Our customers run small riding mowers that carry their deck in front, and they want to aerate lawns with the same tractor.
We need a PTO-driven core aerator that mounts in place of the deck and is pushed ahead of the tractor.

1. Volume: 200 machines a year.
2. Mounting: the tractor has two round support arms, 22.2 mm in diameter, 411 mm apart and 217 mm above the ground. Its PTO coupler takes a 25.4 mm shaft with 15 teeth, sits 8 mm right of centre and about 150 mm high, and gives 4 kW at 1,300 rpm.
3. Work: pull cores at least 14 mm thick and 60 mm deep at 0.8 m/s, over a strip at least 950 mm wide. Holes must be no more than 110 mm apart in either direction.
4. Wear: the user must be able to make up 10 mm of tine wear and change tines with hand tools.
5. Size: it must pass a 1,400 mm gate and weigh no more than 240 kg.
6. Transport: the driver raises and lowers the tines from the seat with one hand, using 250 N at most. Raised, nothing but the running wheels may come within 40 mm of the ground.
7. Speed: the driver must see from the seat when he is going too fast for clean holes.
8. Feet: the deck he now rests his feet on comes off, so the attachment must carry them and keep them away from the drive. One foot may bring 1,000 N when he climbs on.
9. Stones: hitting one must not break the drive or need a spare part.
10. Off the tractor it must stand by itself.
11. Duty: about 100 hours a season outdoors, in wet soil and grit.
12. Cost: at most 3,500 euros to build, with no more than 15,000 euros of tooling.

# The design

**1. What the turf asks of the machine**

I assume 360 N to push one tine into firm, moist turf; this must be measured. Holes 110 mm apart at 0.8 m/s need 0.8 / 0.110 = 7.3 strokes a second, or 436 rpm. A strip of 950 mm needs at least ten tines. I choose twelve, 91 mm apart, in two groups of six.

The machine's own weight has to hold it down. At an estimated 227 kg it weighs 2,230 N. Twelve tines at once would need 4,320 N, so they must strike in turn. Neighbouring crank journals stand half a turn apart and the two groups a quarter turn apart, so three tines strike together: 3 x 360 = 1,080 N. The next three enter some 20 degrees of crank turn before these bottom out, so the peak is higher, at most the 2,160 N of section 10.

**2. Tines that punch, and trail while buried**

- *A rolling drum* needs no PTO. With a 150 mm radius and 60 mm tines, each tip enters 44 degrees before the bottom and drags through 2 x (210 sin 44.4° - 150 x 0.775) = 61 mm of turf.
- *Cranked tines in fixed vertical guides* are buried for about two thirds of a turn, some 76 ms. At 0.8 m/s that also tears about 60 mm.
- *Cranked rods that swing* win. A front roller levers the buried tip rearward as the machine moves on. A rear roller throws it forward again. Gravity cannot do that: in 40 ms a body falls only 8 mm.

The crank throw is 45 mm. A 30 mm throw would give a 60 mm stroke, and a tine 60 mm deep would never leave the ground.

**3. Two short crankshafts instead of one long one**

A single shaft with twelve throws would be about 1.2 m long, and bought one-piece bearings cannot pass its webs to support the middle. Two identical six-throw shafts, 599 mm long, each run in two 25.4 mm flange bearings. The price is a gap of 136 mm between the two inner tines, where the inner bearings sit.

At 400 shafts a year, sand-cast ductile iron needs only patterns; forging dies would pass the tooling limit. All throws lie in one plane, so the mould parts flat. The casting has 2 degrees of draft, and a milled flat with two reamed holes locates it for machining. Rods and caps are cast in the same iron and bored bolted together for bronze half shells.

**4. A drive that slips on a stone**

A bought 1:1 right-angle gearbox turns the drive across the machine. A #50 chain, 11 to 19 teeth, lifts it to a 19.05 mm cross shaft, and a B-section belt at each end, 102 to 152 mm, drives one crankshaft. The reduction is 19/11 x 152/102 = 2.57, which gives 505 rpm.

Chains to both cranks would keep them in phase, but a stone would then need a shear pin and a spare. Belts slip instead. At 30 Nm input the cross shaft takes 52 Nm, and half of that at 51 mm radius is 508 N of pull per belt. The sprocket's key sees 51.8 Nm / 9.525 mm = 5.44 kN over 27.2 x 2.08 mm, or 96 MPa.

**5. Lift the rods, not the machine**

Raising 227 kg by 100 mm takes 223 J. A hand at 250 N over about 290 mm gives 73 J. So the body stays on its casters and only the rods and their rollers swing up.

The rollers sit in a cradle: a 40 x 40 x 4 mm tube on two 8 mm arms. The lever pulls a rod that turns a shaft, whose 210 mm arms raise the cradle through two links. A sprung lock drops behind a catch, and a button in the grip frees it.

Let down, the cradle lies on three rubber buffers, which lead the thrust into the frame and not into the linkage. The links have slots with 125 mm of travel, so the cradle can float rearward if the tractor outruns the tines. A blade that follows the cradle rises through the cover and shows this to the driver.

The 24 rollers are acetal and run dry, because grease would hold grit. They run on flat milled tracks, 18 mm wide, for line contact. Each axle is 22 mm C45 and carries three. At an estimated 1.2 kN on each of the three at once, from rods 91 mm apart, it bends at 92 Nm / 1,045 mm³ = 88 MPa.

**6. Tines that can be let out**

Each tine is 42CrMo4 with a hardened mouth, 22 mm outside and 16 mm in the bore. Behind the mouth the bore widens to 17.5 mm so that plugs do not jam. A 5/8-18 shank, 42 mm long, screws into the rod and is locked by a jam nut. Let out by 12.7 mm, it still has 18.6 mm of thread engaged.

**7. Frame, feet and wheels**

The frame is a welded box of 3 and 5 mm S235 on a 50 mm rear beam. Plate this thin should keep the mass under the limit. The outer crank bearings sit on bolted plates, so the cranks can go in from above.

The treads are 305 mm long and reach 83 mm into wells in the body. Footrests wholly behind it would push the machine that much further ahead of the tractor. Two casters with 280 mm tyres carry the front and follow turns. A screw jack with a 102 mm wheel holds up the rear when parked; ten turns lift its wheel by 50 mm for work.

A 3 mm floor plate closes each well ahead of the tread, where 40 mm would otherwise lie open to the tines. Three screens of 3 mm sheet, held by nuts on seven studs welded under the beam, close the rear down to the side plates' edge at 80 mm. They reach 28 mm forward of the beam's rear face. Raised tines, let out and with the lever on its stop, come to an estimated 40 mm from that face, so they clear the screens.

**8. How it is made at 200 a year**

- Plates and covers: laser-cut, folded, welded where needed, powder coated. Press tools for the covers would use up the tooling money.
- Crankshafts, rods, caps: sand cast, then machined.
- Tines, shafts, bushes, rollers, ballast: sawn or turned from bar.
- Small zinc-plated pieces: links, lock, indicator.
- Bought: gearbox, universal joint, bearings, shells, chain, sprockets, belts, pulleys, wheels, hinges, rubber parts, fasteners.

**9. Order of assembly**

1. Weld and coat the frame, footrests, covers and levers. The caster heads are bored before their arms are welded on.
2. Fit ballast, casters, jack, gearbox and joint.
3. Fit the cross shaft and close the chain.
4. Hang the cradle with its front rollers, then the belt idlers.
5. Lower in the cranks, add belts and bearing plates, clamp on the rods and screw in the tines.
6. Bolt in the rear rollers and links behind the rods.
7. Fit indicator, lift shaft, control rod and lever.
8. Add footrests, rear screens and covers, grease, and run.

**10. Check against the brief**

- Mounting: sizes met (sockets with a 23.6 mm bore, 411 mm apart, 217 mm high; a 25.4 mm shaft with 15 teeth, 8 mm right of centre, its end 148 mm high), but **missed in reverse**: nothing in the sockets holds the machine on the arms. A pin through each socket and arm must do it. We ask the buyer where the arms have holes or may be drilled, for that sets the pins' place, and whether the PTO coupler swivels to our shaft's slope of 10 degrees; if not, the shaft needs a second joint. The model below lacks these pins; they must be in it before release.
- Power: pushing takes 12 x 360 N x 0.067 m x 8.4 a second = 2.4 kW of the 4 kW; losses are to be measured.
- Core thickness: met, 16 mm bore.
- Depth: about 67 mm by geometry (409.5 mm of rod and tine leaning 10 degrees from a journal 336 mm high). Depth and hole shape at 0.8 m/s are to be tested.
- Strip: met, 1,068 mm over the tines.
- Hole spacing: 95 mm along and 91 mm across, but **missed in the middle, at 136 mm**. Closing that gap needs new inner bearings and cranks, so we ask the buyer whether 136 mm there will do.
- Wear and tine change: met, 12.7 mm, with spanner flats, once the rear screens are unbolted.
- Gate: met, 1,242 mm over the bolt ends.
- Mass: estimated 227 kg with guards and the 10 kg of ballast named below, to be weighed.
- Hand force: estimated 193 N before friction, to be tested.
- Ground clearance: met. The jack wheel is lowest at 50 mm; fully let-out tines clear about 60 mm.
- Speed signal: provided; its marks are to be tested in turf.
- Feet: the front brace sees 62 MPa if it alone carries 1,000 N on the tread's middle line, and 138 MPa at the outer edge, where S235 yields at 235 MPa; the whole footrest is to be tested. Guarding is met for feet on the treads: the wells shield them in front, at the sides and below, and the screens close the rear below the beam. Gaps stay open for someone on the ground: 52 mm for the chain, 18 mm under each hitch plate, up to 47 mm at the side plates' sloping rear edges, and 80 mm under the body. This hazard stays open: check the gaps against ISO 13857 and add the guards it asks for. The PTO must be off before anyone steps near. Test that plugs still get out past the screens.
- Stones: belt slip is to be tested. Near the bottom of the stroke it hardly limits a tine's force; what tine, rod and crank then bear must be worked out.
- Standing alone: met on level ground, with the weight between the jack wheel and two caster wheels 943 mm ahead of it, 752 mm apart. The casters have no brakes, so four rubber chocks must go with each machine, one ahead of and one behind each caster wheel; the model lacks them as yet.
- Duty: to be tested. A season is 3.0 million crank turns, so cranks and rods need a fatigue sum first.
- Cost: not costed; quotes for machine and tooling are needed before release. Stock drive parts, one crankshaft pattern and folded sheet serve it.

Risks still open:

- Slipping belts let the cranks drift into step. Six tines then need 2,160 N. Without ballast the machine has 217 kg and weighs 2,130 N, 30 N too little, so a 10 kg steel bar is bolted to the front wall, ahead of the tines. That leaves 70 N in firm turf, if the weight lies as far forward as the tines. The balance about the support arms must be worked out; if the casters lift, ballast must go further forward. Hard turf needs more ballast. The 240 kg limit allows 2,354 N, or 392 N a tine; harder turf must be watered first. Test that the casters stay on the ground.
- The rollers may reach an estimated 67 to 93 °C against a limit of 90 °C. Measure this first, in hard turf. Above 90 °C they need a dearer plastic with a higher limit.
- The free-standing lever may pass its fatigue limit if the engine shakes hard. A break in mid-lift drops the cradle. If the post ended at the cheeks, the tube's 1,061 mm³ would bear the bending there alone; so the post runs up to 42 mm below the grip, and the two together have about 3,500 mm³ fore and aft, but only 2,300 mm³ sideways. Measure the shaking, and watch the weld on the tube; past the limit, both need thicker walls.

design.py (build123d, millimetres) builds the pieces and their assembly, and ends with product, the parts list, where each made piece names the folder of its shop programs. Part 1 of 4:

FILE: design.py
"""PTO-driven core aerator, 42 inch, parked on its jack with the tines locked up.

x runs to the driver's right, y forward from the rear beam, z up. Pairs of numbers are (y, z) in the side view.
"""
from math import acos, asin, atan2, cos, degrees, dist, hypot, pi, radians, sin, tan

from build123d import *


def polar(start, length, angle):
    return (start[0] + length * cos(radians(angle)), start[1] + length * sin(radians(angle)))


def heading(start, end):
    return degrees(atan2(end[1] - start[1], end[0] - start[0]))


def turned(origin, angle, point):
    """A point of a frame that stands at origin and is turned by angle."""
    return polar(polar(origin, point[0], angle), point[1], angle + 90)


def seen_from(origin, point):
    return (point[0] - origin[0], point[1] - origin[1])


def swung(centre, angle, point):
    return turned(centre, angle, seen_from(centre, point))


def level(p, q, z):
    """The point at height z on the line through p and q."""
    return (p[0] + (q[0] - p[0]) * (z - p[1]) / (q[1] - p[1]), z)


# Stock and holes
COVER_T, BODY_T, PLATE_T, ARM_T, FORK_T = 2, 3, 5, 6, 8
M5, M6, M8, M10, M16 = 5.5, 6.6, 9, 11, 17.5  # clearance holes
PLAY = 0.5  # end play of pivots
BUSH_D, BUSH_BORE, BUSH_L, BUSH_FLANGE = 12, 8.4, PLATE_T + 2 * PLAY, (18, 2)  # links turn on a bush that their bolt clamps
BUSH_H = BUSH_L + BUSH_FLANGE[1]
FRAME_PLAY = 4  # at each end of what goes between the welded side plates
PIVOT_HOLE, M8_CLOSE = BUSH_D + 0.3, 8.3  # runs on a bush; bears the end of a bush, or runs on an 8 mm shoulder
SHAFT_D, INCH = 19.05, 25.4
SIDES = (1, -1)

# Body
HALF_W = 607
INSIDE = HALF_W - BODY_T
TOP = 500
ROOF = TOP - COVER_T
ROOF_REAR, ROOF_FRONT = (83, ROOF), (501, ROOF)
REAR_KNEE, FRONT_KNEE, FRONT_SHIN = (0, 366), (584, 357), (495, 130)
SILL_REAR, SILL_FRONT = (75, 80), (495, 80)
BEAM, BEAM_WALL, BEAM_R, BEAM_Z = 50, 4, 6, 237
BEAM_TOP = BEAM_Z + BEAM
SKID_AT, SKID_ANGLE, SKID_TAB, SKID_TABS = (22, 235), -64, 52, (30, 102)
RIB_L, RIB_W, RIB_ANGLE = 280, 25, -22  # ends short of the cradle's arm
RIB_AT = (40, BEAM_Z - BODY_T / 2 * cos(radians(RIB_ANGLE)))
WELL_X, WELL_W = 316, 194
WELL_BACK = [(86, 465), (86, 402), (126, 369), (126, BEAM_TOP)]
SCREEN_Y, SCREEN_BOLT_Y, CHAIN_GAP = 28, 13, (52, 140)  # raised tines come to about 40, let out and with the lever on its stop
SIDE_SCREEN_X, SIDE_SCREEN_W, SIDE_SCREEN_BOLTS = 383, 382, (-160, 160)
MIDDLE_SCREEN_W, MIDDLE_SCREEN_BOLTS = 348, (-155, -65, 155)
SCREEN_BOLT_X = [s * SIDE_SCREEN_X + x for s in SIDES for x in SIDE_SCREEN_BOLTS] + [*MIDDLE_SCREEN_BOLTS]
BRACKET_X, GUSSET_Y, GUSSET_W, GUSSET_H = 497, 10, 47, 55
FRONT_BEAM, FRONT_BEAM_R, FRONT_BEAM_Z = 40, 5, 215  # takes the thrust of the caster arms
JAW_H = 14  # of the centre plate, below the front beam
PLATE_BOLTS = [(393, 411), (500, 411), (419, 338), (497, 343)]
BALLAST, BALLAST_UP, BALLAST_BOLTS = (440, 100, 30), 100, [(s * 180, 130) for s in SIDES]  # on the front wall; the bolts pass above the front beam

# Covers
HINGE_Y, HINGE_L, HINGE_W, HINGE_T, KNUCKLE_D = (208, 312), 1168, 40, 1.2, 5.6
HINGE_SCREWS, HINGE_SCREW_OFF = (-555, -333, -111, 111, 333, 555), 13
MOUNT_Y = sum(HINGE_Y) / 2
MOUNT_SCREW_X, MOUNT_SCREW_Y, CENTRE_SCREW_X = 590, (235, 290), -21
MOUNT_SCREWS = [(s * MOUNT_SCREW_X, y) for s in SIDES for y in MOUNT_SCREW_Y] + [(CENTRE_SCREW_X, MOUNT_Y)]
BUMPER_X, BUMPER_H, COVER_OPEN = 548, 30, 146.5
COVER_HEM, OPENING_TOP, SLOT_TOP = 323, 468, 385
FRONT_LEG, FRONT_STANDOFF = 40, 6.8
RIVET_NUT_D, RIVET_NUT_HEAD, RIVET_NUT_THREAD = 11, 14, (11, 19)
STRAP_X, STRAP_W, STRAP_T, STRAP_EDGE, STRAP_REACH, STRAP_PULL = 515, 26, 6, 10, 70, 15
GUARD_X, GUARD_W, GUARD_FACE = -107, 55, [(-102, 244), (34, 467), (58, 467)]

# Hitch and footrests
HITCH_X = 181
HITCH_BOLTS = [(-247, 243), (-247, 187), (-155, 246), (-155, 175), (-30, 200)]
HITCH_EDGE = [(-62, 316, 20), (-122, 261, 20), (-277, 261, 22), (-277, 174, 12), (-234, 168), (-234, 135), (-60, 135, 20)]
DECK, DECK_BOLT_X, DECK_BOLT_SPAN = 237, 152, 89
PTO_COVER_BOLT_X, PTO_COVER_BOLT_Y, PTO_COVER_EAR, JACK_WINDOW = 107, -116, (-231, 251), (-109, -192)
PAN_Y, PAN_TOP = (-232, -90), 140
SOCKET_D, SOCKET_WALL, SOCKET_L, SOCKET_Y, SOCKET_Z = 28.6, 2.5, 175, -160, 217  # takes the tractor's 7/8 inch support arm, with play for weld and tube
FOOT_X = HITCH_X + 2 * PLATE_T
SOCKET_X = FOOT_X + SOCKET_D / 2
TREAD_AT, TREAD_ANGLE, TREAD_L, TREAD_W = (-218, 268), 9, 305, 174
WINDOW_FIRST, WINDOW_PITCH, WINDOWS, WINDOW_L, WINDOW_W = 38, 60, 5, 150, 30
TEETH, TOOTH_H, CLEAT_H, CLEAT_DROP = 18, 4, 9, 11
BRACE_Y = -8

# Drive
GEARBOX_X, GEARBOX, GEARBOX_DROP, DECK_T = 8, (-60, 193), 54, 8
JOINT, PTO_DROOP, PTO_L = (-229, GEARBOX[1]), 10, 260  # the shaft can rise 6 degrees above level under the PTO cover
CHAIN_X, CHAIN_PITCH, ROLLER_D, CHAIN_W = -106, 15.875, 10.16, 24  # ANSI 50 with O-rings
CHAIN_STANDOFF = 17  # from the chain's middle to the idler's bracket
CROSS, CHAIN_IDLER = (101, 416), (66, 202)
SPROCKETS = [(GEARBOX, 11), (CHAIN_IDLER, 13), (CROSS, 19)]
CROSS_BEARING_SPAN, CROSS_BEARING_TILT = 71.4, -30
BELT_X, PULLEY_W, BELT_W, BELT_H = 565, 22, 17, 11  # B section
CROSS_PULLEY_D, CRANK_PULLEY_D, IDLER_D = 102, 152, 76
SHAFT_END = BELT_X + PULLEY_W / 2
KEYS, KEY_L = {SHAFT_D: 4.76, INCH: 6.35}, {SHAFT_D: 32, INCH: 20}  # square inch keys for each shaft size
SPROCKET_HUB, PULLEY_HUB = {SHAFT_D: 30, INCH: 22}, {SHAFT_D: 10, INCH: 0}
IDLER_PIVOT, IDLER_ARM, IDLER_ANGLE, IDLER_SWING, IDLER_ANCHOR = (83, 328), 142, 20, 15, (244, 245)
TAIL_L, TAIL_R = 77, 12
IDLER_TAIL = polar((0, 0), TAIL_L, 180 + IDLER_SWING + degrees(acos((IDLER_PIVOT[0] - BEAM - TAIL_R) / TAIL_L)))  # stops on the rear beam
IDLER = polar(IDLER_PIVOT, IDLER_ARM, IDLER_ANGLE)  # pushed down it frees 25 of belt, and it can take up 25 more
RACE_D, RACE_W, RACE_SEAL_D, RACE_SEAL_T = 24, 12, 35, 1  # each idler's ball bearing has a rubber seal in both faces
BOSS_D, BOSS_L, BOSS_BORE = 35, 24, 19.5
SLEEVE_D, SLEEVE_BORE, SLEEVE_L = 19.25, 10.5, BOSS_L + 2 * PLAY
IDLER_ARM_X = INSIDE - BOSS_L - PLAY
IDLER_HOOK, IDLER_COIL = turned(IDLER_PIVOT, 0, IDLER_TAIL), (30, 4)  # the spring's outside and wire
IDLER_SPRING = (polar(IDLER_HOOK, 14, heading(IDLER_HOOK, IDLER_ANCHOR)), polar(IDLER_ANCHOR, -8, heading(IDLER_HOOK, IDLER_ANCHOR)))  # the middles of its loops

# Crankshafts, rods and tines
CRANK, CRANK_BEARING_SPAN, CENTRE_BEARING_TILT = (445, 377), 76.2, -51
THROW, CRANK_PHASE = 45, {1: 39, -1: 129}  # neighbouring journals stand half a turn apart and the two shafts a quarter: three tines strike at a time
JOURNAL_D, JOURNAL_W, JOURNAL_FILLET, WEB_R, WEB_REACH, END_WEB = 50.8, 29, 4, 32, 75, 13
JOURNAL_X = [68 + 91 * k for k in range(6)]
CRANK_ENDS, CRANK_KEY = (4, 603), BELT_X + 3
STUBS = [(CRANK_ENDS[0], JOURNAL_X[0] - JOURNAL_W / 2 - END_WEB), (JOURNAL_X[-1] + JOURNAL_W / 2 + END_WEB, CRANK_ENDS[1])]
JOURNALS = [(x, THROW * (-1) ** k) for k, x in enumerate(JOURNAL_X)]
WEB_X = [(a + b) / 2 for a, b in zip(JOURNAL_X, JOURNAL_X[1:])]
DATUM_Z, DATUM_HOLE, CENTRE_HOLE = WEB_R - 2, (12, 20), (4, 8, 6)  # the casting is machined from one flat and two reamed holes, and ground between centres
BIG_END_D, BIG_END_W, BIG_END_R, CAP_SCREW_OFF, CAP_H = 55.8, 27, 38, 38, 25
SEAT_W, SHELL_FLANGE_D = 24, 65  # for flanged half shells
SHELL_PLAY, SHELL_CRUSH, TANG_D, TANG_L, TANG = 0.15, 0.04, 4, 4, (28.5, 7)  # a tang keeps each shell from turning
LUG, LUG_FACE_W, CAP_THREAD_L = CAP_SCREW_OFF + 10, 22, 24
FITTED_D, FITTED_L, FITTED_DEPTH = 12, 30, 7  # the screws' ground shanks line cap and rod up
ROD_D, ROD_L, ROD_SOCKET_L, DRAFT, CAST_STOCK = 26, 308, 38, 2, 2.5
TRACKS, TRACK_W, TRACK_L, TRACK_RAMP, TRACK_STOCK = 27, 18, 145, 15, 1.5  # the rollers run on two flat tracks, 27 apart
TINE_D, TINE_BORE, TINE_L, TINE_SHANK = 22, 16, 92, 42  # may be screwed out by 12.7
TINE_THREAD, TINE_PITCH, JAM_H = 15.875, 1.411, 9.5  # 5/8-18

# Lift
LEVER_X, LEVER, LEVER_LEAN = 130, (GEARBOX[0], DECK + PLATE_T + BOSS_D / 2), 7.5
LEVER_TOES, LEVER_DOWN = (-2, 25.5), 24.4  # past LEVER_DOWN the cradle lies on its buffers and the links are slack
TUBE_U, TUBE_V, POST_V, GRIP_V = -53, (143, 740), (150, 580), (622, 743)  # forward of the pivot, and along the lever
POST_U = TUBE_U + INCH
POST_BOLTS, LOCK_PIVOT, LOCK_ANCHOR, PULL_PIN = (165, 228), (-13, 60), (-33, 135), (-15, 85)
LOCK_SWING, LOCK_REACH, CATCH_ANGLE = 32, 93, 14
LOCK_TAIL = LOCK_PIVOT[0] - TUBE_U
BUTTON_TRAVEL = 2 * LOCK_TAIL * tan(radians(LOCK_SWING / 2))
BUTTON_PIN = (TUBE_U, LOCK_PIVOT[1] + BUTTON_TRAVEL / 2)
BUTTON_D, BUTTON_L, BUTTON_PROUD, BUTTON_THREAD_L, BUTTON_ROD_V = 18.5, 60, 25, 18, (97, 724)
GUIDE_D, GUIDE_L, GUIDE_BORE, GUIDE_FLANGE = 19, 8, 6.5, (24, 3)
BUTTON_ROD_D, BUTTON_ROD_L, LEVER_TUBE_L = 6, BUTTON_ROD_V[1] - BUTTON_ROD_V[0], TUBE_V[1] - TUBE_V[0]
LOCK = turned(LEVER, LEVER_LEAN, LOCK_PIVOT)
SPACER_D, SPACER_BORE, SPACER_L = 18, 12.5, 9.7
LOCK_COIL = (11, 1.2)  # the spring's outside and wire
LOCK_SPRING = [turned(LEVER, LEVER_LEAN, (LOCK_ANCHOR[0], v)) for v in (LOCK_PIVOT[1] + 19, LOCK_ANCHOR[1] - 3)]
CONTROL_X, CONTROL_D, ROD_THREAD_L = 26, 8, 30
CLEVIS_L, BUTTON_CLEVIS_L = 48, 36  # DIN 71752
RETRACTOR, RETRACTOR_SPAN = (365, 473), 62
RETRACTOR_CRANK, RETRACTOR_ARM = (49, 236), (210, 192)  # length and angle
RETRACTOR_L = 2 * (INSIDE - FRAME_PLAY)
LINK_TOP = polar(RETRACTOR, *RETRACTOR_ARM)
CONTROL_REAR, CONTROL_FRONT = turned(LEVER, LEVER_LEAN, PULL_PIN), polar(RETRACTOR, *RETRACTOR_CRANK)
CONTROL_L = round(dist(CONTROL_REAR, CONTROL_FRONT)) - 2 * (CLEVIS_L - 14)

# Cradle. Each rod runs between two rollers: the front one levers its tine rearward in the turf, the rear one throws it forward again in the air.
# Let down, the cradle lies on three buffers
CRADLE, CRADLE_SWING, CRADLE_T = (459, 324), 46, 8
CRADLE_X = INSIDE - FRAME_PLAY - CRADLE_T
CRADLE_BUSH_D, CRADLE_BUSH_L, CRADLE_BUSH_FLANGE = 16, CRADLE_T + 2 * FRAME_PLAY, (22, 2)
CRADLE_BUSH_H = CRADLE_BUSH_L + CRADLE_BUSH_FLANGE[1]
ROLL_D, ROLL_BORE, ROLL_L = 40, 22.5, 72
ROLL_PITCH = ROLL_L + PLAY
FRONT_AXLE = polar(CRADLE, 200, 214)
REAR_AXLE = polar(FRONT_AXLE, ROLL_D + TRACKS + 5, 126)
AXLE_D, AXLE_THREAD_L = 22, 24
WEDGE_D, WEDGE_BORE, WEDGE_T = 21, 10.7, 2.5  # a pair of wedge-lock washers under each axle bolt, DIN 25201
RING_D, RING_BORE, RING_L, LINK_R = 28, ROLL_BORE, PLATE_T + PLAY, 21
RING_AT = PLAY + 2 * ROLL_PITCH
ROLL_AT = (PLAY, PLAY + ROLL_PITCH, RING_AT + RING_L + PLAY)  # along the axle; warm rollers grow into the five gaps
AXLE_L = ROLL_AT[-1] + ROLL_PITCH
AXLE_X = [x - AXLE_L / 2 for x in JOURNAL_X[1::3]]  # an axle and a pair of lugs for every three rods
LINK_X, LINK_FLOAT = AXLE_X[1] + RING_AT + PLAY / 2, 125
BUFFER_D, BUFFER_H, BUFFER_UP, PAD_T, PAD_W = 40, 20, 30, 8, 74
BUFFER_X = [s * (INSIDE - PAD_W / 2) for s in (*SIDES, 0)]
WALL_LEAN = heading(FRONT_SHIN, FRONT_KNEE) - 90
BAR = swung(CRADLE, -CRADLE_SWING, turned(FRONT_SHIN, WALL_LEAN, (-BODY_T - PAD_T - BUFFER_H - FRONT_BEAM / 2, BUFFER_UP)))
BAR_TILT, BAR_L, BAR_T = WALL_LEAN - CRADLE_SWING, 2 * CRADLE_X, 4


def rod_pose(k, s):
    """The journal of rod k on side s, and the angle at which the rod lies on its front roller."""
    journal = polar(CRANK, THROW * s * (-1) ** k, CRANK_PHASE[s])
    return journal, heading(journal, FRONT_AXLE) + 90 - degrees(asin((TRACKS + ROLL_D) / 2 / dist(journal, FRONT_AXLE)))


# Speed indicator: its fork rides on a pin of the cradle, so the blade rises as the tines trail
INDICATOR, PRONG_ANGLE, PRONG_W, PRONG_REACH = (285, 420), -83, 10, (-25, 145)  # along the fork from the pin
BLADE_R, BLADE_W, BLADE_ARC = 148, 20, (122, 158)
BLADE_TICKS = (128.5, 131.5, 135.5)  # level with the cover as the cradle leaves its buffers, and 8 and 16 degrees further back; the right speed lies between the first two
FEELER_D, FEELER_L = 10, 51
FEELER = polar(FRONT_AXLE, dist(FRONT_AXLE, REAR_AXLE) / 2, heading(FRONT_AXLE, REAR_AXLE))

# Jack
JACK, JACK_AXLE, JACK_WHEEL_D = (-150, PAN_TOP - 2 * PLATE_T - BOSS_D / 2), (-275, 51), 102
JACK_WHEEL_X, JACK_HUB, JACK_TURNS, JACK_HEAD_Z = -52, 58, 10, 226
JACK_BLOCK, JACK_BLOCK_L, TRUNNION_DEPTH, JACK_LOWER, JACK_UPPER = 25, 50, 10, (-195, 98), (-195, 185)
JACK_LEG_X = (JACK_WHEEL_X - JACK_HUB / 2 - PLATE_T, JACK_WHEEL_X + JACK_HUB / 2)
JACK_BOLT_X = JACK_LEG_X[0] - PLAY - JACK_BLOCK_L / 2
JACK_ARM_X = JACK_BOLT_X - JACK_BLOCK_L / 2 - PLAY - PLATE_T
JACK_BOSS_X = (JACK_ARM_X - PLAY - BOSS_L, JACK_LEG_X[1] + PLATE_T + PLAY)
FOOT_OFFSET = 2  # from a pivot foot's bolts to the start of its boss
JACK_SHAFT_L = JACK_BOSS_X[1] + BOSS_L - JACK_BOSS_X[0]
JACK_FOOT_X = (JACK_BOSS_X[0] - FOOT_OFFSET, JACK_BOSS_X[1] + BOSS_L + FOOT_OFFSET)

# Casters
CASTER_X, CASTER_Y, TRAIL, TYRE_D, TYRE_W = 376, 743, 75, 280, 102
FORK_W, CROWN_L, FORK_TOP, HEAD_Z, HEAD_D, HEAD_H, SPLAY = 120, 72, 300, 312, 57, 72, 13
CONE_D, CUP_D, CUP_H = 25, 47, 15  # bearing 32005
HEAD_BORE, CUP_SEAT_D, HEAD_SKIRT, LEAD_IN = 41, CUP_D - 0.06, 8, 1
SEAL_D, SEAL_H = 32, 7  # in the head's skirt, on the stem's collar

UP = (Align.CENTER, Align.CENTER, Align.MIN)
DOWN = (Align.CENTER, Align.CENTER, Align.MAX)


# ---------------------------------------------------------------- sketch features

def outline(*corners, mode=Mode.ADD):
    """A polygon; a corner's third number is its radius."""
    face = Face(Wire.make_polygon([c[:2] for c in corners]))
    for c in corners:
        if len(c) == 3:
            face = face.fillet_2d(c[2], [face.vertices().sort_by_distance((*c[:2], 0))[0]])
    add(face, mode=mode)


def beside(points, gap):
    """The open polyline that runs gap to the left of points."""
    ways = [heading(p, q) for p, q in zip(points, points[1:])]
    turns = [(b - a + 180) % 360 - 180 for a, b in zip(ways[:1] + ways, ways + ways[-1:])]
    return [polar(p, gap / cos(radians(t / 2)), a + t / 2 + 90) for p, a, t in zip(points, ways[:1] + ways, turns)]


def folded(points, t, r=None):
    """The section of a bent sheet that lies to the left of points; r is the inside radius."""
    r, near, far = r or t, list(points), beside(points, t)
    for k in range(1, len(points) - 1):
        left = (heading(points[k], points[k + 1]) - heading(points[k - 1], points[k])) % 360 < 180
        near[k], far[k] = (*near[k], r + t * left), (*far[k], r + t * (not left))
    outline(*near, *far[::-1])


def holes(d, *places):
    with Locations(*places):
        Circle(d / 2, mode=Mode.SUBTRACT)


def window(centre, length, width, r=1, angle=0):
    with Locations(centre):
        RectangleRounded(length, width, r, rotation=angle, mode=Mode.SUBTRACT)


def limb(p, rp, q, rq, mode=Mode.ADD):
    """Two circles and the tangents between them."""
    way, spread = heading(p, q), degrees(acos((rp - rq) / dist(p, q)))
    outline(polar(p, rp, way + spread), polar(p, rp, way - spread), polar(q, rq, way - spread), polar(q, rq, way + spread), mode=mode)
    for centre, r in ((p, rp), (q, rq)):
        with Locations(centre):
            Circle(r, mode=mode)


def pair(centre, span, angle=0):
    return [polar(centre, s * span / 2, angle) for s in SIDES]


def panel(p, q):
    """The plane of a panel that runs across the machine through p and q; its origin is at p, its y points to q."""
    return Plane((0, *p), x_dir=(1, 0, 0), z_dir=(0, *polar((0, 0), 1, heading(p, q) + 90)))


def tangents(wheels):
    """The straight runs of a loop that goes anticlockwise round (centre, radius); a negative radius presses from outside."""
    runs = []
    for (p, rp), (q, rq) in zip(wheels, wheels[1:] + wheels[:1]):
        normal = heading(p, q) - degrees(asin((rq - rp) / dist(p, q))) - 90
        runs.append((polar(p, rp, normal), polar(q, rq, normal)))
    return runs


def loop(wheels, grow=0):
    runs = tangents([(centre, r + grow) for centre, r in wheels])
    with BuildLine() as path:
        for (a, b), (c, _) in zip(runs, runs[1:] + runs[:1]):
            Line(a, b)
            TangentArc(b, c, tangent=seen_from(a, b))
    return path.wire()

# ---------------------------------------------------------------- chassis

WALL = [level(ROOF_FRONT, FRONT_KNEE, 394), FRONT_KNEE, FRONT_SHIN, SILL_FRONT]
REAR_COVER = [(0, COVER_HEM), REAR_KNEE, ROOF_REAR, (HINGE_Y[0] - 1, ROOF)]
FRONT_EDGE = beside([FRONT_KNEE, FRONT_SHIN], FRONT_STANDOFF)
FRONT_LIP = polar(FRONT_KNEE, FRONT_STANDOFF / sin(radians(heading(ROOF_FRONT, FRONT_KNEE) - heading(FRONT_KNEE, FRONT_SHIN))), heading(ROOF_FRONT, FRONT_KNEE))
FRONT_COVER = [(HINGE_Y[1] + 1, ROOF), ROOF_FRONT, FRONT_LIP, polar(FRONT_LIP, FRONT_LEG, heading(*FRONT_EDGE))]
FRONT_STUD = polar(FRONT_COVER[3], STRAP_REACH - STRAP_EDGE, heading(*FRONT_EDGE))
BEAM_STUD_Z = COVER_HEM + STRAP_EDGE - STRAP_REACH - BEAM_Z - BEAM / 2

def make_right_side_plate():
    with BuildPart() as plate:
        with BuildSketch(Plane.YZ):
            outline((*SILL_REAR, 10), (*SILL_FRONT, 3), FRONT_SHIN, (*FRONT_KNEE, 6), (*ROOF_FRONT, 8), (*ROOF_REAR, 8), REAR_KNEE, (0, BEAM_Z))
            window((236, ROOF), 158, 20)  # reliefs for the two flanges
            window((0, 326), 20, 72)
            for end in pair(CRANK, CRANK_BEARING_SPAN):
                limb(CRANK, 37, end, 13, mode=Mode.SUBTRACT)
            holes(M8, *PLATE_BOLTS, *pair(RETRACTOR, RETRACTOR_SPAN))
            holes(M8_CLOSE, CRADLE)
            holes(M10, IDLER_PIVOT)
            holes(M8, IDLER_ANCHOR)
            for along in SKID_TABS:
                window(polar(SKID_AT, along, SKID_ANGLE), SKID_TAB + 0.3, BODY_T + 0.2, 0.2, SKID_ANGLE)
        extrude(amount=-BODY_T)
        with BuildSketch(Plane.XZ.offset(-160)):
            folded([(0, ROOF - 10), (0, ROOF), (-30, ROOF)], BODY_T)
        extrude(amount=-152)
        with BuildSketch(Plane.XY.offset(293)):
            folded([(-22, 0), (0, 0), (0, 10)], BODY_T)
        extrude(amount=66)
        with BuildSketch(Plane.XY.offset(ROOF)):
            with Locations([(MOUNT_SCREW_X - HALF_W, y) for y in MOUNT_SCREW_Y]):
                Circle(M6 / 2)
        extrude(amount=-BODY_T, mode=Mode.SUBTRACT)
    return plate.part


def make_left_side_plate():
    return mirror(make_right_side_plate(), Plane.YZ)


def make_skid():
    top = (BEAM_Z - SKID_AT[1] - BODY_T / 2 * cos(radians(SKID_ANGLE))) / sin(radians(SKID_ANGLE))
    with BuildPart() as skid:
        with BuildSketch():
            outline((top, 0), (135, 0), (125, 22, 4), (top, 22))  # welded under the rear beam
            with Locations([(along, 0) for along in SKID_TABS]):
                Rectangle(SKID_TAB, 2 * BODY_T)
        extrude(amount=BODY_T / 2, both=True)
    return skid.part


def make_side_rib():  # braces a side plate's lower half against the rear beam
    with BuildPart() as rib:
        with BuildSketch():
            outline((0, 0), (RIB_L, 0), (RIB_L, 8, 3), (RIB_L - 80, RIB_W, 20), (0, RIB_W))
        extrude(amount=BODY_T / 2, both=True)
    return rib.part


def make_square_tube(size, wall, r, length):
    with BuildPart() as tube:
        with BuildSketch(Plane.YZ):
            RectangleRounded(size, size, r)
            RectangleRounded(size - 2 * wall, size - 2 * wall, r - wall, mode=Mode.SUBTRACT)
        extrude(amount=length / 2, both=True)
    return tube.part


def make_rear_beam():
    with BuildPart() as beam:
        add(make_square_tube(BEAM, BEAM_WALL, BEAM_R, 2 * INSIDE))
        with Locations([Location((s * STRAP_X, -BEAM / 2, BEAM_STUD_Z), (90, 0, 0)) for s in SIDES]):
            CounterSinkHole(RIVET_NUT_D / 2, RIVET_NUT_HEAD / 2, 2 * BEAM_WALL, 90)
    return beam.part


def make_front_beam():
    return make_square_tube(FRONT_BEAM, BODY_T, FRONT_BEAM_R, 2 * INSIDE)


def make_front_wall():
    with BuildPart() as wall:
        with BuildSketch(Plane.YZ):
            folded(WALL[::-1], BODY_T)
        extrude(amount=INSIDE, both=True)
        with BuildSketch(panel(FRONT_STUD, FRONT_EDGE[1])):
            with Locations(pair((0, 0), 2 * STRAP_X)):
                Circle(M8 / 2)
        with BuildSketch(panel(FRONT_SHIN, FRONT_KNEE)):
            with Locations(BALLAST_BOLTS):
                Circle(M10 / 2)
            with Locations([(x, BUFFER_UP) for x in BUFFER_X]):
                Circle(M8 / 2)
        extrude(amount=15, both=True, mode=Mode.SUBTRACT)
    return wall.part


def make_buffer_pad():  # leads a buffer's thrust into the front beam
    top = dist(FRONT_SHIN, level(FRONT_SHIN, FRONT_KNEE, FRONT_BEAM_Z)) - FRONT_BEAM / 2 - BUFFER_UP
    with BuildPart() as pad:
        with BuildSketch():
            with Locations((0, top)):
                RectangleRounded(PAD_W, top + 24, 3, align=(Align.CENTER, Align.MAX))
            holes(M8, (0, 0))
        extrude(amount=PAD_T)
    return pad.part


def make_centre_plate():  # grips the front beam and backs the middle buffer's pad
    lip, knee = beside(WALL, -BODY_T)[:2]
    beam = turned((wall_y(FRONT_BEAM_Z), FRONT_BEAM_Z), WALL_LEAN, (-BODY_T - FRONT_BEAM / 2, 0))
    half = FRONT_BEAM / 2
    jaw = [(half, half), (-half, half, FRONT_BEAM_R), (-half, -half, FRONT_BEAM_R), (half - PAD_T, -half), (half - PAD_T, -half - JAW_H), (0, -half - JAW_H, 10), (-half - 8, -half - 7, 10)]
    with BuildPart() as plate:
        with BuildSketch(Plane.YZ):
            outline((BEAM, 260), (BEAM, BEAM_TOP), (8, BEAM_TOP), (8, 364), (80, 478), (MOUNT_Y - 25, 478), (MOUNT_Y - 25, 482), (MOUNT_Y + 25, 482),
                    (MOUNT_Y + 25, 478), (320, 478), (320, 493, 4), (494, 493, 8), lip, (*knee, 5),
                    *[(*turned(beam, WALL_LEAN, p), *p[2:]) for p in jaw], (410, 260, 20), (305, 260, 8), (280, 295, 8), (230, 295, 8), (205, 260, 8))
            for shaft in (CROSS, RETRACTOR):
                limb(shaft, 12, polar(shaft, 90, 90), 12, mode=Mode.SUBTRACT)  # the shafts drop in from above
            holes(M8, *pair(CROSS, CROSS_BEARING_SPAN, CROSS_BEARING_TILT), *pair(RETRACTOR, RETRACTOR_SPAN), *pair(CRANK, CRANK_BEARING_SPAN, CENTRE_BEARING_TILT))
            holes(M8_CLOSE, INDICATOR)
            holes(18, CONTROL_FRONT)  # lets the clevis bolt through
        extrude(amount=PLATE_T / 2, both=True)
        with BuildSketch(Plane.XZ.offset(-MOUNT_Y)):
            folded([(PLATE_T / 2, 482), (PLATE_T / 2, ROOF), (-34, ROOF)], PLATE_T)
        extrude(amount=25, both=True)
        with Locations((CENTRE_SCREW_X, MOUNT_Y, ROOF)):
            Hole(M6 / 2, PLATE_T)
    return plate.part


def make_well_cheek():
    with BuildPart() as cheek:
        with BuildSketch():
            outline((0, BEAM_TOP), REAR_KNEE, level(REAR_KNEE, ROOF_REAR, WELL_BACK[0][1]), *WELL_BACK)
        extrude(amount=BODY_T)
    return cheek.part


def make_well_back():
    with BuildPart() as back:
        with BuildSketch(Plane.YZ):
            folded(WELL_BACK[::-1], BODY_T)
        extrude(amount=WELL_W / 2, both=True)
    return back.part


def make_well_floor():  # closes the well ahead of the tread
    with BuildPart() as floor:
        Box(WELL_W + 2 * BODY_T, WELL_BACK[-1][0] - BEAM, BODY_T, align=(Align.CENTER, Align.MIN, Align.MAX))
    return floor.part


def make_screen(width, bolts):
    """Hangs on studs under the rear beam; its holes clear their weld collars."""
    with BuildPart() as screen:
        with BuildSketch(Plane.YZ):
            folded([(SCREEN_Y, SILL_REAR[1]), (SCREEN_Y, BEAM_Z), (4, BEAM_Z)], BODY_T)
        extrude(amount=width / 2, both=True)
        with Locations([(x, SCREEN_BOLT_Y, BEAM_Z) for x in bolts]):
            Hole(M10 / 2, BODY_T)
    return screen.part


def make_side_screen():
    return make_screen(SIDE_SCREEN_W, SIDE_SCREEN_BOLTS)


def make_middle_screen():
    with BuildPart() as screen:
        add(make_screen(MIDDLE_SCREEN_W, MIDDLE_SCREEN_BOLTS))
        with Locations((CHAIN_X - 4, 0, CHAIN_GAP[1])):  # open at the top, so that the screen comes off past the chain
            Box(CHAIN_GAP[0], 2 * BEAM, 2 * BEAM, align=UP, mode=Mode.SUBTRACT)
    return screen.part


def make_ballast():
    with BuildPart() as ballast:
        Box(*BALLAST, align=DOWN)
        with Locations([(x, up - BALLAST_UP, 0) for x, up in BALLAST_BOLTS]):
            Hole(M10 / 2, BALLAST[2])
    return ballast.part


def make_shaft_bracket():
    with BuildPart() as bracket:
        with BuildSketch():
            outline((BEAM, 250), (BEAM, BEAM_TOP), (GUSSET_Y, BEAM_TOP), (GUSSET_Y, 345), (60, 449, 6), (82, 449, 3), (150, 410, 8), (150, 380, 8), (75, 250))
            limb(CROSS, 12, polar(CROSS, 90, 90), 12, mode=Mode.SUBTRACT)
            holes(M8, *pair(CROSS, CROSS_BEARING_SPAN, CROSS_BEARING_TILT))
        extrude(amount=PLATE_T)
    return bracket.part


def make_bracket_gusset():
    with BuildPart() as gusset:
        with BuildSketch():
            outline((0, 0), (0, GUSSET_H), (5 - GUSSET_W, GUSSET_H, 6), (-GUSSET_W, 0))
        extrude(amount=PLATE_T / 2, both=True)
    return gusset.part


def make_chain_bracket():
    with BuildPart() as bracket:
        with BuildSketch():
            outline((10, BEAM_Z), (BEAM, BEAM_Z), (BEAM, 280), (65, 280), (108, 222, 10), (108, 183, 10), (45, 183, 10))
            window(polar(CHAIN_IDLER, 6, 0), 34, M10, 5.4)  # the idler shifts here to take up slack
        extrude(amount=PLATE_T)
    return bracket.part


def make_hitch_plate():
    with BuildPart() as plate:
        with BuildSketch():
            outline((0, BEAM_Z), (0, BEAM_TOP), (45, BEAM_TOP), (45, 316, 8), *HITCH_EDGE, (45, 215, 8), (45, BEAM_Z))
            holes(M8, *HITCH_BOLTS)
            holes(M6, PTO_COVER_EAR)
            holes(16, (HITCH_BOLTS[0][0], SOCKET_Z))
        extrude(amount=PLATE_T)
    return plate.part


def make_ledge():
    with BuildPart() as ledge:
        with BuildSketch():
            Rectangle(2 * (HITCH_X - DECK_BOLT_X), 116)
            holes(M10, *pair((0, 0), DECK_BOLT_SPAN, 90))
        extrude(amount=-PLATE_T)
    return ledge.part


def make_pan():
    with BuildPart() as pan:
        with BuildSketch(Plane.YZ):
            folded([(PAN_Y[1], PAN_TOP), (PAN_Y[0], PAN_TOP), (PAN_Y[0], PAN_TOP - 24)], PLATE_T)
        extrude(amount=HITCH_X, both=True)
        with BuildSketch(Plane.XY.offset(PAN_TOP)):
            with Locations([(x, y) for x in JACK_FOOT_X for y, _ in pair(JACK, DECK_BOLT_SPAN)]):
                Circle(M10 / 2)
            with Locations((JACK_BOLT_X, JACK_LOWER[0])):
                RectangleRounded(32, 34, 6)
        extrude(amount=-PLATE_T, mode=Mode.SUBTRACT)
    return pan.part


CATCH_L, CATCH_W, CATCH_H, CATCH_RAMP = 22, 25, 12, 58
CATCH_Y = LOCK[0] + (LOCK_REACH + 0.2 - (LOCK[1] - BEAM_TOP - CATCH_H / 2) * sin(radians(CATCH_ANGLE))) / cos(radians(CATCH_ANGLE))


def make_catch():
    lean, ramp = (CATCH_H / 2 * tan(radians(a)) for a in (CATCH_ANGLE, CATCH_RAMP))
    with BuildPart() as catch:
        with BuildSketch(Plane.YZ):
            outline((-lean, -CATCH_H / 2), (CATCH_L + ramp, -CATCH_H / 2), (CATCH_L - ramp, CATCH_H / 2), (lean, CATCH_H / 2))
        extrude(amount=CATCH_W / 2, both=True)
    return catch.part


def make_bearing_plate():
    with BuildPart() as plate:
        with BuildSketch():
            outline((400, 441, 12), (356, 406, 12), (356, 364, 12), (402, 319, 12), (443, 319, 5), (446, 338, 10), (472, 338, 10), (475, 319, 5),
                    (505, 319, 12), (543, 385, 12), (543, 418, 12), (524, 441, 12))
            holes(M8, *PLATE_BOLTS, *pair(CRANK, CRANK_BEARING_SPAN))
        extrude(amount=PLATE_T)
    return plate.part


# ---------------------------------------------------------------- casters

def wall_y(z):
    return level(FRONT_KNEE, FRONT_SHIN, z)[0]


def make_caster_gusset():
    reach = lambda z: (CASTER_Y + HEAD_D / 2 * sin(radians(SPLAY)) - wall_y(z)) / cos(radians(SPLAY))
    with BuildPart() as gusset:
        with BuildSketch():
            outline((-4, HEAD_Z), (140, HEAD_Z, 20), (reach(FRONT_BEAM_Z), FRONT_BEAM_Z), (reach(350), 350), (-4, HEAD_Z + HEAD_H - 14))
        extrude(amount=PLATE_T / 2, both=True)
    return gusset.part


def make_caster_web():
    half = lambda y: HEAD_D / 2 / cos(radians(SPLAY)) - y * tan(radians(SPLAY))
    rear = wall_y(HEAD_Z + PLATE_T) - CASTER_Y
    with BuildPart() as web:
        with BuildSketch():
            outline((-half(-10), -10), (-half(rear), rear), (half(rear), rear), (half(-10), -10))
            holes(HEAD_D, (0, 0))
            outline((-16, -50, 8), (-33, -122, 8), (33, -122, 8), (16, -50, 8), mode=Mode.SUBTRACT)
        extrude(amount=PLATE_T)
    return web.part


def make_caster_head():
    with BuildPart() as head:
        with BuildSketch(Plane.XZ):
            seat, bore = CUP_SEAT_D / 2, HEAD_BORE / 2
            outline((HEAD_D / 2, -HEAD_SKIRT), (HEAD_D / 2, HEAD_H), (seat + LEAD_IN, HEAD_H), (seat, HEAD_H - LEAD_IN), (seat, HEAD_H - CUP_H), (bore, HEAD_H - CUP_H),
                    (bore, CUP_H), (seat, CUP_H), (seat, LEAD_IN - HEAD_SKIRT), (seat + LEAD_IN, -HEAD_SKIRT))
        revolve(axis=Axis.Z)
        with Locations(Location((0, HEAD_D / 2, HEAD_H / 2), (-90, 0, 0))):
            Hole(3, HEAD_D / 2)  # M6
    return head.part


def make_fork_crown():
    with BuildPart() as crown:
        Box(FORK_W, CROWN_L, FORK_T, align=DOWN)
        Hole(12.6, FORK_T)
    return crown.part


def make_fork_leg():
    half, axle = CROWN_L / 2, (-TRAIL, TYRE_D / 2 - FORK_TOP)
    with BuildPart() as leg:
        with BuildSketch():
            outline((half, 0), (-half, 0), (-half, -30, 20), (axle[0] - 36, axle[1] - 22, 14), (axle[0] + 16, axle[1] - 22, 14), (half, -30, 20))
            holes(M16, axle)
        extrude(amount=FORK_T)
    return leg.part


STEM_SEAT = HEAD_Z - FORK_TOP
STEM_PROFILE = [(25, 2 - FORK_T, 0), (SEAL_D, 0, STEM_SEAT), (CONE_D - 0.02, STEM_SEAT, STEM_SEAT + HEAD_H - 2),
                (17.5, STEM_SEAT + HEAD_H - 2, STEM_SEAT + HEAD_H + 2), (20, STEM_SEAT + HEAD_H + 2, STEM_SEAT + HEAD_H + 29)]


def make_caster_stem():
    with BuildPart() as stem:
        for d, start, end in STEM_PROFILE:  # spigot, collar, bearing seat, relief, M20 x 1.5
            with Locations((0, 0, start)):
                Cylinder(d / 2, end - start, align=UP)
        fillet([e for e in stem.edges().filter_by(GeomType.CIRCLE) if abs(2 * e.radius - STEM_PROFILE[3][0]) < 0.01], 1)
        chamfer(stem.edges().sort_by(Axis.Z)[-1], 1.2)
    return stem.part


# ---------------------------------------------------------------- covers

def top_holes(d, places):
    with Locations([(x, y, TOP) for x, y in places]):
        Hole(d / 2, COVER_T)


def make_cover_mount():
    rear, front = HINGE_Y[0] + 1, HINGE_Y[1] - 1
    with BuildPart() as mount:
        with BuildSketch(Plane.YZ):
            folded([(front, TOP - 16), (front, TOP), (rear, TOP), (rear, TOP - 16)], COVER_T)
        extrude(amount=574, both=True)
        with Locations((0, MOUNT_Y, TOP)):
            Box(2 * HALF_W, front - rear - 12, COVER_T, align=DOWN)
        top_holes(M5, [(x, y) for x in HINGE_SCREWS for y in (HINGE_Y[0] + HINGE_SCREW_OFF, HINGE_Y[1] - HINGE_SCREW_OFF)])
        top_holes(M6, MOUNT_SCREWS)
        top_holes(M8, pair((0, MOUNT_Y), 2 * BUMPER_X))
    return mount.part


def make_rear_cover():
    slope = panel(REAR_KNEE, ROOF_REAR)
    notches = [(s * WELL_X, WELL_W + 14, OPENING_TOP) for s in SIDES] + [(GUARD_X, GUARD_W - 10, 458), (CONTROL_X, 22, SLOT_TOP), (LEVER_X - 4, 34, SLOT_TOP)]
    with BuildPart() as cover:
        with BuildSketch(Plane.YZ):
            folded(REAR_COVER, COVER_T)
        extrude(amount=HALF_W, both=True)
        with BuildSketch(slope):  # for the feet, the chain, the control rod and the lock
            for x, width, top in notches:
                with Locations((x, 0)):
                    RectangleRounded(width, 2 * dist(REAR_KNEE, level(REAR_KNEE, ROOF_REAR, top)), 2)
        extrude(amount=10, both=True, mode=Mode.SUBTRACT)
        with BuildSketch(Plane.XZ):
            for x, width, _ in notches:
                with Locations((x, COVER_HEM)):
                    Rectangle(width, 2 * (REAR_KNEE[1] - COVER_HEM))
            with Locations(pair((0, COVER_HEM + STRAP_EDGE), 2 * STRAP_X)):
                Rectangle(STRAP_W - 2, STRAP_T)
        extrude(amount=10, both=True, mode=Mode.SUBTRACT)
        with BuildSketch(Plane.XY.offset(TOP)):
            with Locations((PLATE_T + PLAY, 161)):
                RectangleRounded(11, 48, 2)  # for the indicator
        extrude(amount=-COVER_T, mode=Mode.SUBTRACT)
        top_holes(M5, [(x, HINGE_Y[0] - HINGE_SCREW_OFF) for x in HINGE_SCREWS])
    return cover.part


def make_front_cover():
    with BuildPart() as cover:
        with BuildSketch(Plane.YZ):
            folded(FRONT_COVER, COVER_T)
        extrude(amount=HALF_W, both=True)
        with BuildSketch(panel(FRONT_LIP, ROOF_FRONT)):  # for the caster arms
            with Locations(pair((0, 0), 2 * CASTER_X)):
                RectangleRounded(170, 40, 2)
        extrude(amount=10, both=True, mode=Mode.SUBTRACT)
        with BuildSketch(panel(FRONT_COVER[3], FRONT_LIP)):
            with Locations(pair((0, 0), 2 * CASTER_X)):
                Rectangle(170, 2 * FRONT_LEG)
            with Locations(pair((0, STRAP_EDGE), 2 * STRAP_X)):
                Rectangle(STRAP_W - 2, STRAP_T)
        extrude(amount=10, both=True, mode=Mode.SUBTRACT)
        top_holes(M5, [(x, HINGE_Y[1] + HINGE_SCREW_OFF) for x in HINGE_SCREWS])
    return cover.part


def make_guard_face():
    with BuildPart() as face:
        with BuildSketch(Plane.YZ):
            folded(GUARD_FACE[::-1], COVER_T)
        extrude(amount=GUARD_W / 2 - COVER_T, both=True)
    return face.part


def make_guard_side():
    _, knee, roof, _ = beside(REAR_COVER, COVER_T)
    with BuildPart() as guard:
        with BuildSketch():
            outline(GUARD_FACE[0], (*GUARD_FACE[1], 4), level(knee, roof, GUARD_FACE[1][1]), knee, (knee[0], GUARD_FACE[0][1], 4))
        extrude(amount=COVER_T)
    return guard.part


GEARBOX_BOLTS = [(GEARBOX_X + s * 45, y) for s in (-1, 1) for y, _ in pair(GEARBOX, DECK_BOLT_SPAN)]
DECK_BOLTS = [(s * DECK_BOLT_X, y) for s in (-1, 1) for y, _ in pair(GEARBOX, DECK_BOLT_SPAN)]
PTO_COVER_BOLTS = pair((0, PTO_COVER_BOLT_Y), 2 * PTO_COVER_BOLT_X)

LEVER_FOOT_X = (GEARBOX_BOLTS[0][0], DECK_BOLT_X)


def make_gearbox_mount():
    with BuildPart() as mount:
        with BuildSketch():
            with Locations((0, -65)):
                RectangleRounded(2 * HITCH_X - 2, 126, 4)
            for s in SIDES:
                window((s * CHAIN_X, -62), 42, 62, 8)
            holes(M10, *GEARBOX_BOLTS, *DECK_BOLTS)
            holes(M6, *PTO_COVER_BOLTS)
        extrude(amount=-DECK_T)
    return mount.part


def make_pto_cover():
    front, rear, ear, tongue = -105, -239, -178, 115
    with BuildPart() as cover:
        with BuildSketch(Plane.XY.offset(DECK)):
            outline((-HITCH_X + 1, front, 3), (HITCH_X - 1, front, 3), (HITCH_X - 1, ear + 36), (HITCH_X - 22, ear + 36, 4), (HITCH_X - 22, ear), (HITCH_X - 22, rear),
                    (-HITCH_X + 22, rear), (-HITCH_X + 22, ear + 36, 4), (-HITCH_X + 1, ear + 36))
            for x in LEVER_FOOT_X:
                window((x + 6, front), 44, 34, 6)
            holes(24, GEARBOX_BOLTS[3], DECK_BOLTS[1])
            holes(M6, *PTO_COVER_BOLTS)
            window(JACK_WINDOW, 32, 38, 3)
        extrude(amount=COVER_T)
        with BuildSketch(Plane.XZ.offset(-rear)):
            folded([(HITCH_X - 22, DECK), (HITCH_X, DECK), (HITCH_X, DECK + 23)], COVER_T)
            mirror(about=Plane.YZ)
        extrude(amount=rear - ear)
        with BuildSketch(Plane.YZ):
            folded([(-311, DECK - 16), (-287, DECK - 16), (-271, DECK), (rear, DECK)], COVER_T)
        extrude(amount=tongue, both=True)
        with BuildSketch(Plane.YZ):
            with Locations(PTO_COVER_EAR):
                Circle(M6 / 2)
        extrude(amount=HITCH_X, both=True, mode=Mode.SUBTRACT)
    return cover.part


# ---------------------------------------------------------------- footrests

def make_foot_plate():
    with BuildPart() as plate:
        with BuildSketch():
            outline((-3, 316, 4), *HITCH_EDGE, (-3, 178, 8))
            holes(M8, *HITCH_BOLTS)
            holes(M6, PTO_COVER_EAR)
        extrude(amount=PLATE_T)
    return plate.part

def make_heel_plate():
    with BuildPart() as plate:
        with BuildSketch():
            outline((FOOT_X, 148), (320, 233, 10), (403, 233, 4), (403, 269, 4), (391, 273), (377, 318, 8), (280, 318, 8), (244, 269, 10), (FOOT_X, 261))
            holes(SOCKET_D + 0.2, (SOCKET_X, SOCKET_Z))
            outline((FOOT_X - 1, SOCKET_Z - 10), (FOOT_X + 6, SOCKET_Z - 10), (FOOT_X + 6, SOCKET_Z + 10), (FOOT_X - 1, SOCKET_Z + 10), mode=Mode.SUBTRACT)
        extrude(amount=PLATE_T / 2, both=True)
    return plate.part


def make_foot_brace():
    with BuildPart() as brace:
        with BuildSketch():
            outline((FOOT_X, 195), (245, 250, 10), (WELL_X + TREAD_W / 2, 250), (WELL_X + TREAD_W / 2, BEAM_TOP), (FOOT_X, BEAM_TOP))
        extrude(amount=PLATE_T / 2, both=True)
    return brace.part


def make_tread():
    on_tread = lambda p: turned((0, 0), -TREAD_ANGLE, seen_from(TREAD_AT, p))
    with BuildPart() as tread:
        with BuildSketch(Plane.XZ):
            folded([(TREAD_W / 2, -60), (TREAD_W / 2, 0), (-TREAD_W / 2, 0), (-TREAD_W / 2, -60)], BODY_T)
        extrude(amount=TREAD_L, both=True)
        with BuildSketch(Plane.YZ):
            outline((0, 0), (0, -8), on_tread((TREAD_AT[0], 234)), on_tread((BRACE_Y, 250)), on_tread((BRACE_Y, BEAM_TOP)), (TREAD_L, on_tread((88, BEAM_TOP + 0.05))[1]), (TREAD_L, 0))
        extrude(amount=TREAD_W / 2, both=True, mode=Mode.INTERSECT)
        with BuildSketch():
            with Locations([(0, WINDOW_FIRST + k * WINDOW_PITCH) for k in range(WINDOWS)]):
                Rectangle(WINDOW_L, WINDOW_W)
            with Locations([(0, WINDOW_FIRST + (k + 0.5) * WINDOW_PITCH) for k in range(WINDOWS - 1)]):
                SlotOverall(125, 10)
        extrude(amount=-BODY_T, mode=Mode.SUBTRACT)
    return tread.part


def make_cleat():
    length = WINDOW_L - 1
    with BuildPart() as cleat:
        with BuildSketch(Plane.XZ):
            teeth = [(length * (0.5 - k / TEETH / 2), CLEAT_H - TOOTH_H * (1 - k % 2)) for k in range(2 * TEETH + 1)]
            outline((-length / 2, -CLEAT_DROP), (length / 2, -CLEAT_DROP), *teeth)
        extrude(amount=COVER_T / 2, both=True)
    return cleat.part


def make_tube(d, wall, length):
    with BuildPart() as tube:
        Cylinder(d / 2, length, align=UP)
        Hole(d / 2 - wall, length)
    return tube.part


def make_bar(d, length):
    with BuildPart() as bar:
        Cylinder(d / 2, length, align=UP)
    return bar.part


def make_socket():
    return make_tube(SOCKET_D, SOCKET_WALL, SOCKET_L)


# ---------------------------------------------------------------- drive

def key_depth(d):
    return KEYS[d] / 2 + 0.3


def keyway(d, x):
    """A round-ended keyway on top of a shaft that lies along x."""
    with BuildSketch(Plane.XY.offset(d / 2 - key_depth(d))) as slot:
        with Locations((x, 0)):
            SlotOverall(KEY_L[d], KEYS[d])
    extrude(slot.sketch, amount=KEYS[d], mode=Mode.SUBTRACT)


CROSS_KEYS = (KEY_L[SHAFT_D] / 2 - SHAFT_END, CHAIN_X + 13, SHAFT_END - KEY_L[SHAFT_D] / 2)


def make_cross_shaft():
    with BuildPart() as shaft:
        Cylinder(SHAFT_D / 2, 2 * SHAFT_END + 4, rotation=(0, 90, 0))
        for x in CROSS_KEYS:
            keyway(SHAFT_D, x)
    return shaft.part


def round_bar(d, length, point=0):
    """Along z from 0, with a blunt point: the draft of a cast end, or the floor of a drilled hole."""
    return make_turned((0, 0), (d / 2, 0), (d / 2, length), (0, length + point))


def make_crank_blank(stock=0):
    """Stubs, webs and journals, with stock on the faces that are machined."""
    with BuildPart() as crank:
        for root, end in (STUBS[0][::-1], STUBS[1]):
            with Locations(Plane((root, 0, 0), z_dir=(end - root, 0, 0))):
                add(round_bar(INCH + 2 * stock, abs(end - root) + 0.8 * stock, 0.2 * stock))
        with Locations(JOURNALS):
            Cylinder(JOURNAL_D / 2 + stock, JOURNAL_W, rotation=(0, 90, 0))
        with Locations([Location((x + JOURNAL_W / 2, 0, 0), (180 * k, 0, 0)) for k, x in enumerate(JOURNAL_X[:-1])]):
            add(crank_web(stock))
        with Locations((STUBS[0][1], 0, 0), Location((STUBS[1][0] - END_WEB, 0, 0), (180, 0, 0))):
            add(crank_end_web(stock))
        on_seat = lambda p: any(abs(hypot(p.Y - y, p.Z) - d / 2 - stock) < 0.01 for y, d in ((THROW, JOURNAL_D), (-THROW, JOURNAL_D), (0, INCH)))
        roots = [e for e in crank.edges() if e.geom_type != GeomType.LINE and on_seat(e @ 0.4) and CRANK_ENDS[0] + 1 < (e @ 0.4).X < CRANK_ENDS[1] - 1]
        fillet(roots, 2 if stock else JOURNAL_FILLET)
    return crank.part


def crank_web(stock):
    length = JOURNAL_X[1] - JOURNAL_X[0] - JOURNAL_W
    with BuildPart() as web:
        with BuildSketch():
            outline((-3, WEB_REACH), (25, WEB_REACH), (length + 3, -8), (length + 3, -WEB_REACH), (length - 25, -WEB_REACH), (-3, 8))
        extrude(amount=WEB_R + 1, taper=DRAFT)
        with BuildSketch(Plane.YZ.offset(-2 * stock)):
            SlotCenterToCenter(2 * THROW, 2 * WEB_R)
        extrude(amount=length + 4 * stock, mode=Mode.INTERSECT)
        mirror(about=Plane.XY)
    return web.part


def crank_end_web(stock):
    with BuildPart() as web:
        with BuildSketch():
            with Locations((END_WEB / 2, 0)):
                Rectangle(END_WEB + 6, 2 * WEB_REACH)
        extrude(amount=WEB_R + 1, taper=DRAFT, both=True)
        with BuildSketch(Plane.YZ.offset(-2 * stock)):
            limb((0, 0), 22, (THROW, 0), WEB_R)
        extrude(amount=END_WEB + 4 * stock, mode=Mode.INTERSECT)
    return web.part


def make_crankshaft():
    with BuildPart() as crank:
        add(make_crank_blank())
        split(bisect_by=Plane.XY.offset(DATUM_Z), keep=Keep.BOTTOM)
        with Locations([(x, 0, DATUM_Z) for x in (WEB_X[0], WEB_X[-1])]):
            Cylinder(DATUM_HOLE[0] / 2, DATUM_HOLE[1], align=DOWN, mode=Mode.SUBTRACT)
        with Locations([Location((x, 0, 0), (0, -s * 90, 0)) for x, s in zip(CRANK_ENDS, SIDES)]):
            CounterSinkHole(CENTRE_HOLE[0] / 2, CENTRE_HOLE[1] / 2, CENTRE_HOLE[2], 90)
        keyway(INCH, CRANK_KEY)
    return crank.part


def make_rod_blank():
    with BuildPart() as rod:
        with BuildSketch():
            outline((LUG, CAST_STOCK), (-LUG, CAST_STOCK), (-LUG, -33, 6), (-22, -48, 20), (-12, -90, 4), (12, -90, 4), (22, -48, 20), (LUG, -33, 6))
            holes(BIG_END_D - 2 * CAST_STOCK, (0, 0))
        extrude(amount=BIG_END_W / 2, taper=DRAFT, both=True)
        with Locations(Location((0, -50, 0), (90, 0, 0))):
            add(round_bar(ROD_D, ROD_L - 50 + 0.8 * CAST_STOCK, 0.2 * CAST_STOCK))
        half, top, end = TRACKS / 2 + TRACK_STOCK, TRACK_L - ROD_L, -ROD_L - 0.8 * CAST_STOCK
        with BuildSketch():
            outline((half, end), (half, top), (half / 2, top + TRACK_RAMP), (-half / 2, top + TRACK_RAMP), (-half, top), (-half, end))
        extrude(amount=TRACK_W / 2, taper=DRAFT, both=True)
    return rod.part


def shell_seat(s):
    """Rod and cap are bored bolted together. s is 1 for the rod and -1 for the cap, whose notch lies on the other side."""
    Hole(BIG_END_D / 2, BIG_END_W)
    with Locations(Location((TANG[0], 0, s * TANG[1]), (s * 90, 0, 0))):
        add(round_bar(TANG_D, TANG_L, 0.3 * TANG_D), mode=Mode.SUBTRACT)
    with Locations([Location((0, 0, s * SEAT_W / 2), (90 - 90 * s, 0, 0)) for s in SIDES]):
        Cylinder(SHELL_FLANGE_D / 2, 5, align=UP, mode=Mode.SUBTRACT)
